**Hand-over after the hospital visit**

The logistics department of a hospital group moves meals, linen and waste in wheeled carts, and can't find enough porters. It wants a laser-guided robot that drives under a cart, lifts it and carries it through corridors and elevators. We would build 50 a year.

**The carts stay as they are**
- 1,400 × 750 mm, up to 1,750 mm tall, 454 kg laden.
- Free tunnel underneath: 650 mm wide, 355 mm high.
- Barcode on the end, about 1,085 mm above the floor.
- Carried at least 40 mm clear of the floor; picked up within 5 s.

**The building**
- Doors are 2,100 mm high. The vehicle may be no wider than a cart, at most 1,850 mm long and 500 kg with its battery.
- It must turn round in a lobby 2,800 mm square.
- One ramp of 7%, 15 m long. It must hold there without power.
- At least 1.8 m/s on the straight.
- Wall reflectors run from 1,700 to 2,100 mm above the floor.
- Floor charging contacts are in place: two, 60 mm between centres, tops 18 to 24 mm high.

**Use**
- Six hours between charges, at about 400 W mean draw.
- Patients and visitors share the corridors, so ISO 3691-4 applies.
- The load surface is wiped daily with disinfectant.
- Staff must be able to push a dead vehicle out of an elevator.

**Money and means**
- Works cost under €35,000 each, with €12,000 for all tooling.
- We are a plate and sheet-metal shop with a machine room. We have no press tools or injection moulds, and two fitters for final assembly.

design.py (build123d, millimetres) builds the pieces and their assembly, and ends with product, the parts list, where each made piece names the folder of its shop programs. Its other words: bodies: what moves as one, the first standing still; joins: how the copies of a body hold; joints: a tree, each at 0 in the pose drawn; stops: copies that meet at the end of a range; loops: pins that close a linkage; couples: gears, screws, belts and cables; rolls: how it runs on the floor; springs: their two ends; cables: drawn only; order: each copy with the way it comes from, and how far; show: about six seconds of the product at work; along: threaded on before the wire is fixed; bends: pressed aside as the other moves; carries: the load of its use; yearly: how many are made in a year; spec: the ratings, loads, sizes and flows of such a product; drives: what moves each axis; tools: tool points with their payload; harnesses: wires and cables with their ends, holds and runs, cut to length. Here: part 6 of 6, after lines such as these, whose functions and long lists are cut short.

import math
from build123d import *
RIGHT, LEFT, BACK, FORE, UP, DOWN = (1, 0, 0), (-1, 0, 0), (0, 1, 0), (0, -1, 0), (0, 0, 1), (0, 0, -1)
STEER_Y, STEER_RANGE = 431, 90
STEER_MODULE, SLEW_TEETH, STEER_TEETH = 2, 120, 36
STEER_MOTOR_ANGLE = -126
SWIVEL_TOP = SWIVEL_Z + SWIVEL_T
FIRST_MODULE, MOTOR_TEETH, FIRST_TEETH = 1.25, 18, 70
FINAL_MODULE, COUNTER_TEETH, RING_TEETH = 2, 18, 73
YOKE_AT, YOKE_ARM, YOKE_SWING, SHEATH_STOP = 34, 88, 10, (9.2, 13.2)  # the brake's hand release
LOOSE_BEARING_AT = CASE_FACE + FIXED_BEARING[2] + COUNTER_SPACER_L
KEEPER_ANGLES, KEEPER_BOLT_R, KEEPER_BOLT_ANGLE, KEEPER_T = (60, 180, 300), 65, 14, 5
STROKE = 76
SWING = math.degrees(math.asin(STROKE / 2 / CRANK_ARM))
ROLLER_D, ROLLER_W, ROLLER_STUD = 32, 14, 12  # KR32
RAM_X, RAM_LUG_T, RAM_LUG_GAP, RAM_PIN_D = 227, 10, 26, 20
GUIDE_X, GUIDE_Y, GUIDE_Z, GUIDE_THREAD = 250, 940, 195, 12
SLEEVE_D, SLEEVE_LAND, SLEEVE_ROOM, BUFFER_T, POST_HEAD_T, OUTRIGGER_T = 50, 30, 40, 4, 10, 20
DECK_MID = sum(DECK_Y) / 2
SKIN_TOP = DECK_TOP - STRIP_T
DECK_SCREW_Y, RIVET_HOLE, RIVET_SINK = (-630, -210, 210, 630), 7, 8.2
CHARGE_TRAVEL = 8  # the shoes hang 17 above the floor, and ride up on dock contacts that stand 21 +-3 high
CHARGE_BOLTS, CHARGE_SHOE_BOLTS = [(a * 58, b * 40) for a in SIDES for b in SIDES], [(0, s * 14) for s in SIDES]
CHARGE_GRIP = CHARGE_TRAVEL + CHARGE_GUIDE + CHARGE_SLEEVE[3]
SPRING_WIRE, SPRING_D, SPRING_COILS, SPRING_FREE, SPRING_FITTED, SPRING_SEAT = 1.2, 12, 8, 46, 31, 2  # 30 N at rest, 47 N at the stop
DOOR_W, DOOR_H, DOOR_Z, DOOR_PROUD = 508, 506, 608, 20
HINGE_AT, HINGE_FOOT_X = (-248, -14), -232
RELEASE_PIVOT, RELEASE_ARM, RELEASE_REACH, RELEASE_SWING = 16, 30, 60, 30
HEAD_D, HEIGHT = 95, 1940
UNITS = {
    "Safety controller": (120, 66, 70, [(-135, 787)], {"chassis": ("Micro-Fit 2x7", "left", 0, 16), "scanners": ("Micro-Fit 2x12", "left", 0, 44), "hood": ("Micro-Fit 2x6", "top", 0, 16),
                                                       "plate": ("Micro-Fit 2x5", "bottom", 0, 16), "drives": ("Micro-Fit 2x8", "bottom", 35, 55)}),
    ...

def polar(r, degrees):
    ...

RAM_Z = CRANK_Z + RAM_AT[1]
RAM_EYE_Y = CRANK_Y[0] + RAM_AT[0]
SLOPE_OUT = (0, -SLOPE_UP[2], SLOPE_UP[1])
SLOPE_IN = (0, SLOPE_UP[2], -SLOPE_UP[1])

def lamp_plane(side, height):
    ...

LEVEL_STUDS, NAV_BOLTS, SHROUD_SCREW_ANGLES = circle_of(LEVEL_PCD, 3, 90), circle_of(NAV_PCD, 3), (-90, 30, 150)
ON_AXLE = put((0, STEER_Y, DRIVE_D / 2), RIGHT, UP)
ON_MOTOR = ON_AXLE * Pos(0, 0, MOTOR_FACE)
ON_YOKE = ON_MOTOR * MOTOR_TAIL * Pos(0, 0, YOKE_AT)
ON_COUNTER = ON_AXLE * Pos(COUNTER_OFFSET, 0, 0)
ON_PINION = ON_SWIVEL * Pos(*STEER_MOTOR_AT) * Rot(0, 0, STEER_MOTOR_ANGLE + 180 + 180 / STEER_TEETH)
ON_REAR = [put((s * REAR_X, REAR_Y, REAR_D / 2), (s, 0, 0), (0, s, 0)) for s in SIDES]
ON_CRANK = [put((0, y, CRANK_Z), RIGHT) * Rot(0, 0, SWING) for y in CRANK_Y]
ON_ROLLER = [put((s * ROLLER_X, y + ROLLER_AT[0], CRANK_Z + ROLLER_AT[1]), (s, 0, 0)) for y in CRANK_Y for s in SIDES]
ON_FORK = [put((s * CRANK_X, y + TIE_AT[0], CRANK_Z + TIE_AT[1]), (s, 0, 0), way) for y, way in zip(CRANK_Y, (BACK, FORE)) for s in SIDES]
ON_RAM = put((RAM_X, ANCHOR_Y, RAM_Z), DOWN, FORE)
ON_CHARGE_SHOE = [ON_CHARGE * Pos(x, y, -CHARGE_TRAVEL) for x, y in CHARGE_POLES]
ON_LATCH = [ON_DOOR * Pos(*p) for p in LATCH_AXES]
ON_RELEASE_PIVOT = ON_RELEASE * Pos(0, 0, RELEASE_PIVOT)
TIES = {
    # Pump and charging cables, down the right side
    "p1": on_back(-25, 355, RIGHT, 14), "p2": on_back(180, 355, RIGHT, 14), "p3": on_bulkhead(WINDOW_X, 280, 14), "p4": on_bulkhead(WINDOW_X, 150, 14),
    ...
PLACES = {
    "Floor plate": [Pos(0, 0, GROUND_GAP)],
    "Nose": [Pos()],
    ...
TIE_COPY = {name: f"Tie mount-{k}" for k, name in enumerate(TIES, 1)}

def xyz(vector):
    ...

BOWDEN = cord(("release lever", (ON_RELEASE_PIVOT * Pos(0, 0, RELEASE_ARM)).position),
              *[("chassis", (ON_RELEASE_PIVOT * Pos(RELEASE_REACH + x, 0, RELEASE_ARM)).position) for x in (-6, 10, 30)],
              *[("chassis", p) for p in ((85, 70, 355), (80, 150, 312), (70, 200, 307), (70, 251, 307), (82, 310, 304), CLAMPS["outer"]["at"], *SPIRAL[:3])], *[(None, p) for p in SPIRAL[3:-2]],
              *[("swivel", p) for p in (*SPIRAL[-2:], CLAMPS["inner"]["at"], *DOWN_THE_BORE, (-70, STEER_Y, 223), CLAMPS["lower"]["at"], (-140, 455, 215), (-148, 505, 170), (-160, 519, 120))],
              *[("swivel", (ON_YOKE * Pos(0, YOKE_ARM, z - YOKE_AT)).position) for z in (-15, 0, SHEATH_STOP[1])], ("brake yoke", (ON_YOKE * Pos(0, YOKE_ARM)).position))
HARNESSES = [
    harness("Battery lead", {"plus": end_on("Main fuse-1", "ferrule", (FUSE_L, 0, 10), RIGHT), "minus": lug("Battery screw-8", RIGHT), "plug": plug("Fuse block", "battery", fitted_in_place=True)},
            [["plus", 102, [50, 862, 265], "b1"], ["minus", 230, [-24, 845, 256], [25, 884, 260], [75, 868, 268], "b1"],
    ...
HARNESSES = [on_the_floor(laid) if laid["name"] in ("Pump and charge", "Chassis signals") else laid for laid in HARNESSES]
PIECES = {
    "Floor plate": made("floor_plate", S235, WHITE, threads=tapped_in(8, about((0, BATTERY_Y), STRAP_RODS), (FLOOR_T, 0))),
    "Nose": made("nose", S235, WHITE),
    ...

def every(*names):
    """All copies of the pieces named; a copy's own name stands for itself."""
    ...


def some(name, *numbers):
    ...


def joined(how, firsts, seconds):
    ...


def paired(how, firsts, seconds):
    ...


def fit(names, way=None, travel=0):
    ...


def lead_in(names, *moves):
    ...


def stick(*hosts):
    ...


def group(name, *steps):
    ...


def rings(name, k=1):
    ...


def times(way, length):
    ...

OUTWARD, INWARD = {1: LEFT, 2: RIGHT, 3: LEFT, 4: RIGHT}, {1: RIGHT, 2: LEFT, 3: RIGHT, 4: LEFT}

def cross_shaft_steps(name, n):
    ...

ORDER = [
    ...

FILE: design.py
    group("front scanner", fit("Scanner bracket-1"), fit("Safety scanner-1", FORE, 60), fit(some("Scanner screw", 1, 2, 3, 4), BACK, 20)),
    lead_in("@front scanner", (0, 29, 0), (0, 0, 320)),
    group("rear scanner", fit("Scanner bracket-2"), fit("Safety scanner-2", BACK, 60), fit(some("Scanner screw", 5, 6, 7, 8), FORE, 20)),
    fit("@rear scanner", UP, 320), fit("Scanner foot screw", UP, 320), *stick("Safety scanner-2"),
    group("charging shoes", fit("Charge block"), fit("Charge sleeve", UP, 40), fit("Charge spring", DOWN, 40), fit("Charge shoe", DOWN, 20), fit("Charge screw", UP, 50)),
    fit("@charging shoes", UP, 320), fit("Charge block spacer", UP, 320), fit("Charge block washer", UP, 320), fit("Charge block screw", UP, 320),
    fit("Drip tray", UP, 320), fit("Pack mount", UP, 320),
    group("power pack", fit("Hydraulic power pack"), fit(some("Hose elbow", 3, 4), FORE, 20), *stick("Hydraulic power pack-1")),
    fit("@power pack", UP, 320), fit("Pack screw", UP, 320),
    group("cylinder", fit(["Cylinder barrel", "Cylinder rod"]), fit("Eye bush", LEFT, 30), fit(some("Hose elbow", 1, 2), DOWN, 20)),
    lead_in("@cylinder", (0, -60, 0), (-33, 0, 0), (0, 0, 280)),
    fit("Ram pin-2", LEFT, 60), fit("Ram circlip-2", RIGHT, 15),
    fit("Battery tray", UP, 300),
    group("lift switches", fit("Switch bracket"), fit(some("Proximity switch", 2, 3), LEFT, 40), fit(some("Switch nut", 2, 3), LEFT, 35), fit(some("Switch nut", 4, 5), RIGHT, 30), *stick("Switch bracket-1")),
    fit("@lift switches", UP, 320), fit("Switch bracket screw", UP, 300),
    group("lift linkage", cross_shaft_steps("front shaft", 1), fit("@front shaft"),
          *[step for k in (1, 2) for step in (
              group(f"tie rod {k}", fit(f"Tie rod-{k}"), fit(f"Tie nut-{k}", FORE, 40), fit(f"Tie fork-{k}", FORE, 30), fit(f"Tie nut-{k + 2}", BACK, 40), fit(f"Tie fork-{k + 2}", BACK, 30)),
              fit(f"@tie rod {k}", BACK, 90), fit(f"Tie pin-{k}", INWARD[k], 40), lead_in(f"Tie circlip-{k}", times(OUTWARD[k], 4.5), (0, 60, 0)))],
          cross_shaft_steps("rear shaft", 2), fit("@rear shaft", UP, 80),
          *[step for k in (3, 4) for step in (fit(f"Tie pin-{k}", INWARD[k], 40), fit(f"Tie circlip-{k}", OUTWARD[k], 15))]),
    fit("Block shim", UP, 100), fit("@lift linkage", UP, 240), fit("Block washer", UP, 100), fit("Block screw", UP, 160), lead_in("Ram pin-1", (-95, 0, 0), (0, -100, 0), (0, 0, 250)), fit("Ram circlip-1", RIGHT, 15),
    group("steer-drive unit",
          fit("Wheel spindle"), fit("Loose bearing outer ring", RIGHT, 20), fit("Needle washer", RIGHT, 10), fit("Needle screw", RIGHT, 20),
          group("countershaft", fit("Countershaft"), fit("Loose bearing inner ring", LEFT, 80), fit("Counter spacer", LEFT, 70)),
          fit("@countershaft", RIGHT, 90), fit(rings("Fixed bearing"), LEFT, 60), fit("Gear shim", LEFT, 50), lead_in("Gear key-2", (0, 0, 8), (-40, 0, 0)),
          group("gear case", fit("Gear case"), fit("Dowel-1", RIGHT, 20), fit(some("Dowel", 2, 3), LEFT, 20)),
          fit("@gear case", LEFT, 60), fit("Spindle screw", LEFT, 70), fit("First gear", LEFT, 40), fit("Gear circlip-2", LEFT, 20),
          group("drive wheel", fit("Drive hub"), fit(rings("Wheel bearing"), LEFT, 50), fit("Hub snap ring", LEFT, 40), fit("Wheel seal", LEFT, 20)),
          fit("@drive wheel", RIGHT, 80),
          *[lead_in(f"Bearing keeper-{k + 1}", (0, polar(12, a)[1], -polar(12, a)[0]), (45, 0, 0)) for k, a in enumerate(KEEPER_ANGLES)],
          fit("Keeper screw", RIGHT, 55), fit("Hub cover", RIGHT, 20), fit("Hub cover screw", RIGHT, 20),
          group("drive tyre", fit("Drive rim"), {**fit("Drive tyre"), "in_place": "poured"}), fit("@drive tyre", RIGHT, 90), fit("Rim screw", RIGHT, 25),
          group("traction motor", fit(["Traction motor stator", "Traction motor rotor"]), fit("Motor plate", RIGHT, 45), fit("Motor screw", RIGHT, 50), fit("Brake key", (0, -0.174, 0.985), 80),
                fit(["Brake body", "Brake disc", "Brake yoke"], LEFT, 70), fit("Brake screw", LEFT, 70), fit(["Encoder housing", "Encoder disc"], LEFT, 20), fit("Encoder screw", LEFT, 25),
                *stick("Traction motor stator-1")),
          fit("@traction motor", LEFT, 40), fit("Motor plate screw", LEFT, 200),
          group("swivel plate", fit("Swivel plate"), fit(["Cable clamp-3", "Proximity switch-1"], DOWN, 50), fit("Clamp screw-3", DOWN, 40), fit("Switch nut-1", UP, 30)),
          fit("@swivel plate", UP, 40), fit("Case screw", UP, 50), fit(["Steering gear motor", "Steering motor shaft"], DOWN, 290), fit("Steering motor screw", UP, 60),
          fit(["Slewing ring gear", "Slewing inner ring"], UP, 40), fit("Slewing inner screw", UP, 50), lead_in("Gear key-1", (*polar(6, STEER_MOTOR_ANGLE + 185), 0), (0, 0, 40)),
          fit("Steering pinion", UP, 40), fit("Gear circlip-1", UP, 15),
          group("bridge", fit("Bridge"), fit("Stop pin", DOWN, 20), fit("Stop buffer", DOWN, 30)),
          fit("@bridge", UP, 60), fit("Slewing outer screw", UP, 60), lead_in("Cable carrier", (0, 0, -2), (-28, 43, 0), (0, 0, 80)), fit(some("Clamp screw", 4, 5), DOWN, 240),
          fit(["Glide sheet", *some("Cable clamp", 1, 2)], UP, 30), fit(["Glide screw", *some("Clamp screw", 1, 2)], UP, 40)),
    fit("@steer-drive unit", UP, 350), fit("Bridge washer", UP, 60), fit("Bridge screw", UP, 90),
    fit("Strap rod", UP, 320), fit("Tray nut", UP, 300), fit("Battery", UP, 300), fit("Battery strap", UP, 100), fit("Strap nut", UP, 90),
    fit(["Battery link", "Main fuse"], UP, 90), fit("Battery screw", UP, 100),
    fit("Down stop", UP, 150), *stick("Bridge-1", "Battery strap-2"),
    group("cabinet",
          group("cabinet weldment", fit("Cabinet shell"), fit("Cabinet base", DOWN, 20), fit("Hood", UP, 30), fit("Back frame", BACK, 20), fit("Cabinet top", UP, 20),
                fit("Sensor guard-1", LEFT, 20), fit("Sensor guard-2", RIGHT, 20)),
          fit("@cabinet weldment"), *[fit([f"Hinge foot-{k}", f"Hinge leaf-{k}"], FORE, 20) for k in (1, 2)], fit("Hinge foot screw", BACK, 220),
          group("mast",
                group("mast weldment", fit("Mast arch"), fit("Mast foot-1", LEFT, 20), fit("Mast foot-2", RIGHT, 20), fit("Mast leg-1", LEFT, 200), fit("Mast leg-2", RIGHT, 200), fit("Mast cap", UP, 20)),
                fit("@mast weldment"), fit("Cable bush", DOWN, 20), fit("Levelling stud", UP, 20), fit(some("Levelling nut", 1, 2, 3), UP, 40), fit(some("Levelling nut", 4, 5, 6), UP, 30)),
          fit("@mast", UP, 20), fit("Mast screw", DOWN, 30),
          *[fit([f"Emergency stop body-{k}", f"Emergency stop head-{k}"], UP, 50) for k in (1, 2)], fit(some("Ring nut", 1, 2), DOWN, 40),
          *[step for k in (1, 2) for step in (fit(f"Reset button-{k}", OUTWARD[k], 75), fit(f"Ring nut-{k + 3}", INWARD[k], 45), fit(f"Cart sensor-{k}", BACK, 70),
                                              fit(some("Cart sensor screw", 2 * k - 1, 2 * k), INWARD[k], 100))],
          fit("Antenna socket", UP, 25), fit("Antenna nut", DOWN, 20), fit("Antenna", UP, 15),
          fit("Barcode reader", UP, 20), fit("Reader screw", DOWN, 20), fit("Reader housing", UP, 40), fit("Housing screw", DOWN, 20),
          group("operator panel", fit("Panel plate"), fit("Bezel", SLOPE_OUT, 20), fit("Operator terminal", SLOPE_IN, 20), fit("Terminal screw", SLOPE_IN, 35),
                fit(["Service port", "Key switch", "Sounder"], SLOPE_OUT, 50), fit("Jack post", SLOPE_OUT, 20), fit(some("Ring nut", 6, 7), SLOPE_IN, 40), *stick("Operator terminal-1")),
          lead_in("@operator panel", times(SLOPE_IN, 20), (0, 0, -10), (0, 200, 0)), fit("Panel screw", SLOPE_OUT, 20), fit("Door gasket", FORE, 20)),
    fit("@cabinet", UP, 30), *[lead_in(some("Cabinet screw", 3 * k - 2, 3 * k - 1, 3 * k), (0, 0, 90), (INWARD[k][0] * 40, 220, 0)) for k in (1, 2)],
    group("back", fit("Cabinet back"), fit("Plate standoff", BACK, 25), fit(["Fan", "Loudspeaker"], FORE, 20), fit("Grille screw", BACK, 20), fit("Fan guard", FORE, 20), fit("Guard screw", FORE, 25),
          *stick("Cabinet back-1"),
          group("control plate", fit("Control plate"), fit("Board standoff", BACK, 20), fit("IO board", FORE, 20), fit("Board screw", FORE, 20), fit(list(UNITS), FORE, 30), fit("Unit screw", FORE, 130),
                *stick("Control plate-1", "Fuse block-1", "Converter-1", "Vehicle computer-1")),
          fit("@control plate", FORE, 40), fit("Plate screw", FORE, 130)),
    fit("@back", BACK, 160), fit("Back screw", BACK, 20),
    lead_in(["Release base", "Brake release lever"], (0, 0, 50), (0, -70, 0)), lead_in("Release screw", (0, 0, 70), (0, -70, 0)),
    *[step for k, s in ((1, -1), (2, 1)) for step in (
        fit(some("Lamp pad", k, k + 2), lamp_plane(s, 0).z_dir, 130), fit([f"Amber lamp-{k}", f"Red lamp-{k}"], lamp_plane(s, 0).z_dir, 130),
        fit(some("Lamp screw", 2 * k - 1, 2 * k, 2 * k + 3, 2 * k + 4), lamp_plane(s, 0).z_dir, 140))],
    group("navigation scanner", fit("Levelling plate"), fit("Navigation scanner", UP, 20), fit("Navigation screw", DOWN, 20)),
    fit("@navigation scanner", UP, 30), fit(some("Levelling nut", 7, 8, 9), UP, 180),
    group("shroud", fit("Shroud"), fit("Shroud lid", UP, 20)), fit("@shroud", UP, 210),
    *[fit(f"Shroud screw-{k + 1}", (*polar(1, a), 0), 30) for k, a in enumerate(SHROUD_SCREW_ANGLES)],
    fit(["Link cover", "Post cover"], UP, 80),
    group("deck frame", fit("Deck rail-1"), fit(["Cross member", "Cross bar"], RIGHT, 20), fit("Deck rail-2", RIGHT, 20), fit(["Roller shoe", "Outrigger"], DOWN, 20), fit("Guide sleeve", DOWN, 90),
          fit("Switch flag", LEFT, 80), fit("Guide bush", DOWN, 40), fit("Rivet nut", UP, 20)),
    lead_in("@deck frame", (0, -24, 0), (0, 0, 160)), fit("Guide post", UP, 160), fit("Post screw", UP, 160),
    fit("Deck skin", UP, 150), fit("Deck strip", UP, 20), fit("Deck screw", UP, 30), *[fit(f"Skirt plug-{k}", OUTWARD[k], 20) for k in (1, 2)],
    group("door", fit("Door"), *[fit([f"Latch housing-{k}", f"Latch knob-{k}"], FORE, 40) for k in (1, 2)], fit(some("Ring nut", 8, 9), BACK, 35),
          fit("Latch pawl", BACK, 15), fit("Pawl washer", BACK, 15), fit("Pawl screw", BACK, 15)),
    lead_in("@door", (-14, 0, 0), (0, -50, 0)), fit("Door screw", FORE, 20),
]


def hinge(name, on_body, moves, at, axis=RIGHT, **more):
    return {"name": name, "type": "hinge", "on": on_body, "moves": moves, "at": list(at), "axis": list(axis), **more}


SHAFT_OF = {1: "front shaft", 2: "front shaft", 3: "rear shaft", 4: "rear shaft"}
CRANK_TURN = math.ceil(2 * SWING)

product = {
    "name": "Hospital cart carrier, a laser-guided delivery robot (AGV)",
    "yearly": 50,
    "pieces": PIECES,
    "bodies": {
        "chassis": ["Floor plate-1"],
        "swivel": every("Swivel plate", "Slewing inner ring", "Slewing inner screw", "Steering gear motor", "Steering motor screw", "Gear case", "Case screw",
                        "Cable carrier", *some("Cable clamp", 2, 3), *some("Clamp screw", 2, 3, 4, 5), "Proximity switch-1", "Switch nut-1",
                        "Wheel spindle", "Spindle screw", "Dowel", "Motor plate", "Motor plate screw", "Traction motor stator", "Motor screw", "Brake body", "Brake screw", "Encoder housing", "Encoder screw",
                        "Fixed bearing outer ring", "Loose bearing outer ring", "Needle washer", "Needle screw", "Wheel bearing inner ring", "Bearing keeper", "Keeper screw", TIE_COPY["d3"]),
        "drive wheel": every("Drive hub", "Drive rim", "Rim screw", "Drive tyre", "Wheel bearing outer ring", "Hub snap ring", "Wheel seal", "Hub cover", "Hub cover screw"),
        "countershaft": every("Countershaft", "First gear", "Counter spacer", "Fixed bearing inner ring", "Loose bearing inner ring", "Gear shim", "Gear key-2", "Gear circlip-2"),
        "traction rotor": every("Traction motor rotor", "Brake disc", "Encoder disc", "Brake key"),
        "steering pinion": every("Steering motor shaft", "Steering pinion", "Gear key-1", "Gear circlip-1"),
        **{f"{side} wheel": [f"Rear hub-{k}", f"Rear tyre-{k}", f"Rear circlip-{k}", *some("Rear bearing outer ring", 2 * k - 1, 2 * k)] for k, side in ((1, "left"), (2, "right"))},
        "deck": every("Deck rail", "Cross member", "Cross bar", "Roller shoe", "Outrigger", "Guide sleeve", "Guide bush", "Switch flag", "Rivet nut", "Deck skin", "Deck screw", "Deck strip", "Skirt plug"),
        "front shaft": every("Cross tube-1", "Ram lever", "Ram pin-1", "Ram circlip-1") + [f"{name}-{k}" for name in ("Journal", "Shaft bearing inner ring", "Bell crank", "Roller stud", "Roller washer", "Roller nut", "Crank bush") for k in (1, 2)],
        "rear shaft": ["Cross tube-2"] + [f"{name}-{k}" for name in ("Journal", "Shaft bearing inner ring", "Bell crank", "Roller stud", "Roller washer", "Roller nut", "Crank bush") for k in (3, 4)],
        **{f"tie rod {k}": [f"Tie rod-{k}"] + [f"{name}-{n}" for name in ("Tie fork", "Tie nut", "Tie pin", "Tie circlip") for n in (k, k + 2)] for k in (1, 2)},
        **{f"roller {k}": [f"Lift roller-{k}"] for k in SHAFT_OF},
        "cylinder": every("Cylinder barrel", "Hose elbow-1", "Hose elbow-2"),
        "piston": every("Cylinder rod", "Eye bush"),
        **{f"charge shoe {k}": [f"Charge shoe-{k}", *some("Charge sleeve", 2 * k - 1, 2 * k), *some("Charge screw", 2 * k - 1, 2 * k)] for k in (1, 2)},
        "release lever": ["Brake release lever-1"],
        "brake yoke": ["Brake yoke-1"],
        "door": every("Door", "Hinge leaf", "Door screw", "Latch housing", "Ring nut-8", "Ring nut-9"),
        **{f"latch {k}": [f"{name}-{k}" for name in ("Latch knob", "Latch pawl", "Pawl washer", "Pawl screw")] for k in (1, 2)},
    },
    "joins": [
        # Chassis, cross shafts and deck frame are MIG welded; cabinet, mast and shroud are TIG welded and dressed flush.
        *joined("weld", ["Floor plate"], ["Nose", "Tail", "Side wall", "Front bulkhead", "Mid bulkhead", "Wheel plate", "Anchor lug"]),
        *joined("weld", ["Side wall"], ["Nose", "Tail", "Mid bulkhead"]), *joined("weld", ["Nose"], ["Front bulkhead", "Nose rim"]),
        *paired("weld", ["Seat bar"], ["Front bulkhead", "Mid bulkhead"]), *paired("weld", ["Block ledge", "Guide ledge"], ["Side wall"] * 3),
        *paired("weld", ["Ledge rib"] * 2, ["Side wall", "Guide ledge"]), *joined("weld", ["Ledge rib"], ["Floor plate"]),
        *[[f"{name}-{k}", f"Cross tube-{(k + 1) // 2}", "weld"] for name in ("Journal", "Bell crank") for k in SHAFT_OF], *joined("weld", ["Ram lever"], ["Cross tube-1"]),
        *joined("weld", ["Cross member", "Cross bar"], ["Deck rail"]), *paired("weld", ["Roller shoe", "Outrigger"], ["Deck rail"] * 3), *paired("weld", ["Guide sleeve"], ["Outrigger"]),
        ["Switch flag-1", "Roller shoe-3", "weld"],
        *joined("weld", ["Cabinet shell"], ["Cabinet base", "Hood", "Back frame", "Sensor guard"]), *joined("weld", ["Hood"], ["Back frame", "Cabinet top"]), ["Cabinet top-1", "Back frame-1", "weld"],
        *joined("weld", ["Mast leg"], ["Mast arch", "Mast cap"]), ["Mast leg-1", "Mast leg-2", "weld"], *paired("weld", ["Mast foot"], ["Mast leg"]), *joined("weld", ["Mast foot"], ["Mast arch"]),
        ["Shroud lid-1", "Shroud-1", "weld"],
        *paired("overmould", ["Rear tyre", "Drive tyre"], ["Rear hub", "Drive rim"]),
        *paired("press", ["Crank bush", "Guide bush", "Eye bush"], ["Bell crank", "Guide sleeve", "Cylinder rod"]),
        *paired("press", ["Shaft bearing outer ring", "Shaft bearing inner ring"], ["Bearing block", "Journal"]),
        *paired("snap", ["Cable bush"], ["Mast foot"]), *joined("snap", ["Skirt plug"], ["Deck skin"]), ["Grommet-1", "Front bulkhead-1", "snap"],
        *[[nut, f"Deck rail-{1 + k // len(DECK_SCREW_Y)}", "stake"] for k, nut in enumerate(every("Rivet nut"))],  # pulled up by a setting tool
        *[[f"Rear bearing outer ring-{k}", f"Rear hub-{(k + 1) // 2}", "press"] for k in range(1, 5)],
        *joined("press", ["Wheel bearing outer ring", "Wheel seal"], ["Drive hub"]), *joined("press", ["Fixed bearing inner ring", "Loose bearing inner ring"], ["Countershaft"]),
        *joined("press", ["Fixed bearing outer ring", "Loose bearing outer ring"], ["Wheel spindle"]), *joined("press", ["Dowel"], ["Gear case"]),
        ["Encoder disc-1", "Traction motor rotor-1", "press"], ["Stop buffer-1", "Stop pin-1", "press"],  # the buffer is stretched into its groove
        *[[f"Link cover-{(k + 1) // 2}", f"Battery screw-{k}", "press"] for k in range(1, 7)], *paired("press", ["Post cover"], some("Battery screw", 7, 8)),
        *joined("press", ["Plate standoff"], ["Cabinet back"]), *joined("press", ["Board standoff"], ["Control plate"]),
        *joined("glue", ["Deck strip"], ["Deck skin"]), *paired("glue", ["Safety edge", "Down stop"], ["Side wall", "Guide ledge"]),
        ["Door gasket-1", "Cabinet shell-1", "glue"], ["Bezel-1", "Panel plate-1", "glue"],
        *[[TIE_COPY[name], tie[0], "glue"] for name, tie in TIES.items()],
    ],
    "joints": [
        hinge("steering", "chassis", "swivel", (0, STEER_Y, SWIVEL_TOP), UP, range=[-STEER_RANGE, STEER_RANGE]),
        hinge("traction", "swivel", "drive wheel", ON_AXLE.position),
        {"name": "lift", "type": "slide", "on": "chassis", "moves": "deck", "at": [GUIDE_X, GUIDE_Y, GUIDE_Z + SLEEVE_LAND], "axis": list(UP), "range": [0, STROKE]},
        hinge("left wheel", "chassis", "left wheel", ON_REAR[0].position),
        hinge("right wheel", "chassis", "right wheel", ON_REAR[1].position),
        hinge("steering pinion", "swivel", "steering pinion", ON_PINION.position, UP),
        hinge("countershaft", "swivel", "countershaft", (ON_COUNTER * Pos(0, 0, LOOSE_BEARING_AT)).position),
        hinge("traction rotor", "swivel", "traction rotor", ON_MOTOR.position),
        *[hinge(name, "chassis", name, place.position, range=[-CRANK_TURN, 0]) for name, place in zip(("front shaft", "rear shaft"), ON_CRANK)],
        *[hinge(f"tie rod {k}", "front shaft", f"tie rod {k}", ON_FORK[k - 1].position, range=[0, CRANK_TURN]) for k in (1, 2)],
        *[hinge(f"roller {k}", carrier, f"roller {k}", (ON_ROLLER[k - 1] * Pos(0, 0, 1 + ROLLER_W / 2)).position) for k, carrier in SHAFT_OF.items()],
        hinge("cylinder", "chassis", "cylinder", ON_RAM.position, range=[-2, 2]),
        {"name": "piston", "type": "slide", "on": "cylinder", "moves": "piston", "at": [RAM_X, RAM_EYE_Y + 80, RAM_Z], "axis": list(FORE), "range": [0, STROKE]},
        *[{"name": f"charge shoe {k}", "type": "slide", "on": "chassis", "moves": f"charge shoe {k}", "at": xyz((place * Pos(*CHARGE_SHOE_BOLTS[0], CHARGE_GRIP / 2)).position),
           "axis": list(UP), "range": [0, CHARGE_TRAVEL]} for k, place in enumerate(ON_CHARGE_SHOE, 1)],
        hinge("brake release", "chassis", "release lever", ON_RELEASE_PIVOT.position, FORE, range=[0, RELEASE_SWING], holds_by="hand"),
        hinge("brake yoke", "swivel", "brake yoke", ON_YOKE.position, DOWN, range=[0, YOKE_SWING]),
        hinge("door", "chassis", "door", (*HINGE_AT, DOOR_Z), DOWN, range=[0, 90], after={"latch 1": 90, "latch 2": 90}, holds_by="hand"),
        *[hinge(f"latch {k}", "door", f"latch {k}", ON_LATCH[k - 1].position, way, range=[0, 90], holds_by=[f"Latch knob-{k}", f"Latch housing-{k}"]) for k, way in ((1, FORE), (2, BACK))],
    ],
    "loops": [
        {"between": ["deck", "roller 2"], "type": "slot", "at": list((ON_ROLLER[1] * Pos(0, 0, 1 + ROLLER_W / 2)).position), "axis": list(RIGHT), "along": list(BACK)},
        *[{"between": [f"tie rod {k}", "rear shaft"], "at": list(ON_FORK[k + 1].position), "axis": list(RIGHT)} for k in (1, 2)],
        {"between": ["piston", "front shaft"], "at": [RAM_X, RAM_EYE_Y, RAM_Z], "axis": list(RIGHT)},
    ],
    "stops": [{"joint": "lift", "at": 0, "between": ["Guide sleeve-1", "Down stop-1"]}, {"joint": "lift", "at": STROKE, "between": ["Guide sleeve-1", "Guide post-1"]},  # on both posts
              *[{"joint": f"charge shoe {k}", "at": at, "between": [copy, "Charge block-1"]} for k in (1, 2) for at, copy in ((0, f"Charge sleeve-{2 * k}"), (CHARGE_TRAVEL, f"Charge shoe-{k}"))]],
    "springs": [{"copy": f"Charge spring-{k}", "from": [f"charge shoe {k}", xyz(place.position)], "to": ["chassis", xyz((place * Pos(0, 0, SPRING_FITTED)).position)]}
                for k, place in enumerate(PLACES["Charge spring"], 1)],
    "cables": [{"d": 5, "finish": "black plastic", "through": BOWDEN}],
    "couples": [
        {"follows": "steering pinion", "drive": "steering", "ratio": SLEW_TEETH / STEER_TEETH, "between": ["Steering pinion-1", "Slewing ring gear-1"]},
        {"follows": "countershaft", "drive": "traction", "ratio": RING_TEETH / COUNTER_TEETH, "between": ["Countershaft-1", "Drive hub-1"]},
        {"follows": "traction rotor", "drive": "countershaft", "ratio": -FIRST_TEETH / MOTOR_TEETH, "between": ["Traction motor rotor-1", "First gear-1"]},
        {"follows": "brake yoke", "drive": "brake release", "ratio": YOKE_SWING / RELEASE_SWING, "cable": True},
    ],
    "bends": [["Door gasket-1", "Door-1"]],
    "drives": [
        # 3.9 N m x 15.8 x 0.94; 182 rpm is 2.0 m/s. Laden, it climbs 4.5% without end; 8% takes 88 N m and 45 A, which motor, drive and fuse bear for a minute.
        # The brake gives 10 x 15.8 = 158 N m against the 74 of that grade, within the tyre's grip. A change of grade may be 7% at a time.
        {"joint": "traction", "by": ["Traction motor stator-1", "Traction motor rotor-1"], "rated": 57, "peak": 135, "speed": 1092, "brake": True},
        # 30 N m x 120 / 36 x 0.96
        {"joint": "steering", "by": ["Steering gear motor-1", "Steering motor shaft-1"], "rated": 95, "peak": 170, "speed": 60},
        # Bore 40 at 50 and 60 bar, levers 1:1; it pulls down with 1500 N at most, and its brake is the power pack's check valve
        {"joint": "lift", "by": ["Cylinder barrel-1", "Cylinder rod-1"], "rated": 6200, "peak": 7500, "speed": 20, "brake": True},
    ],
    "tools": [{"on": "Deck skin-1", "at": [0, DECK_MID, SKIN_TOP], "payload_kg": 454}],
    "carries": [{"on": every("Deck strip"), "newtons": 4450}],
    "rolls": {"along": list(FORE), "wheels": [["traction", "Drive tyre-1"], ["left wheel", "Rear tyre-1"], ["right wheel", "Rear tyre-2"]], "driven_by": "traction"},
    "harnesses": HARNESSES,
    "order": ORDER,
    "show": [{"move": {"traction": -240}, "seconds": 1.2}, {"move": {"lift": STROKE}, "seconds": 1.4}, {"move": {"traction": 180}, "seconds": 1.5},
             {"move": {"steering": 80}, "seconds": 0.8}, {"move": {"steering": -80}, "seconds": 1.2}, {"move": {"steering": 0, "lift": 0}, "seconds": 1.4}],
    "spec": {"size": [None, 1640, HEIGHT], "grams": 432000, "volts": 48, "watts": 400, "run_hours": 6},
}
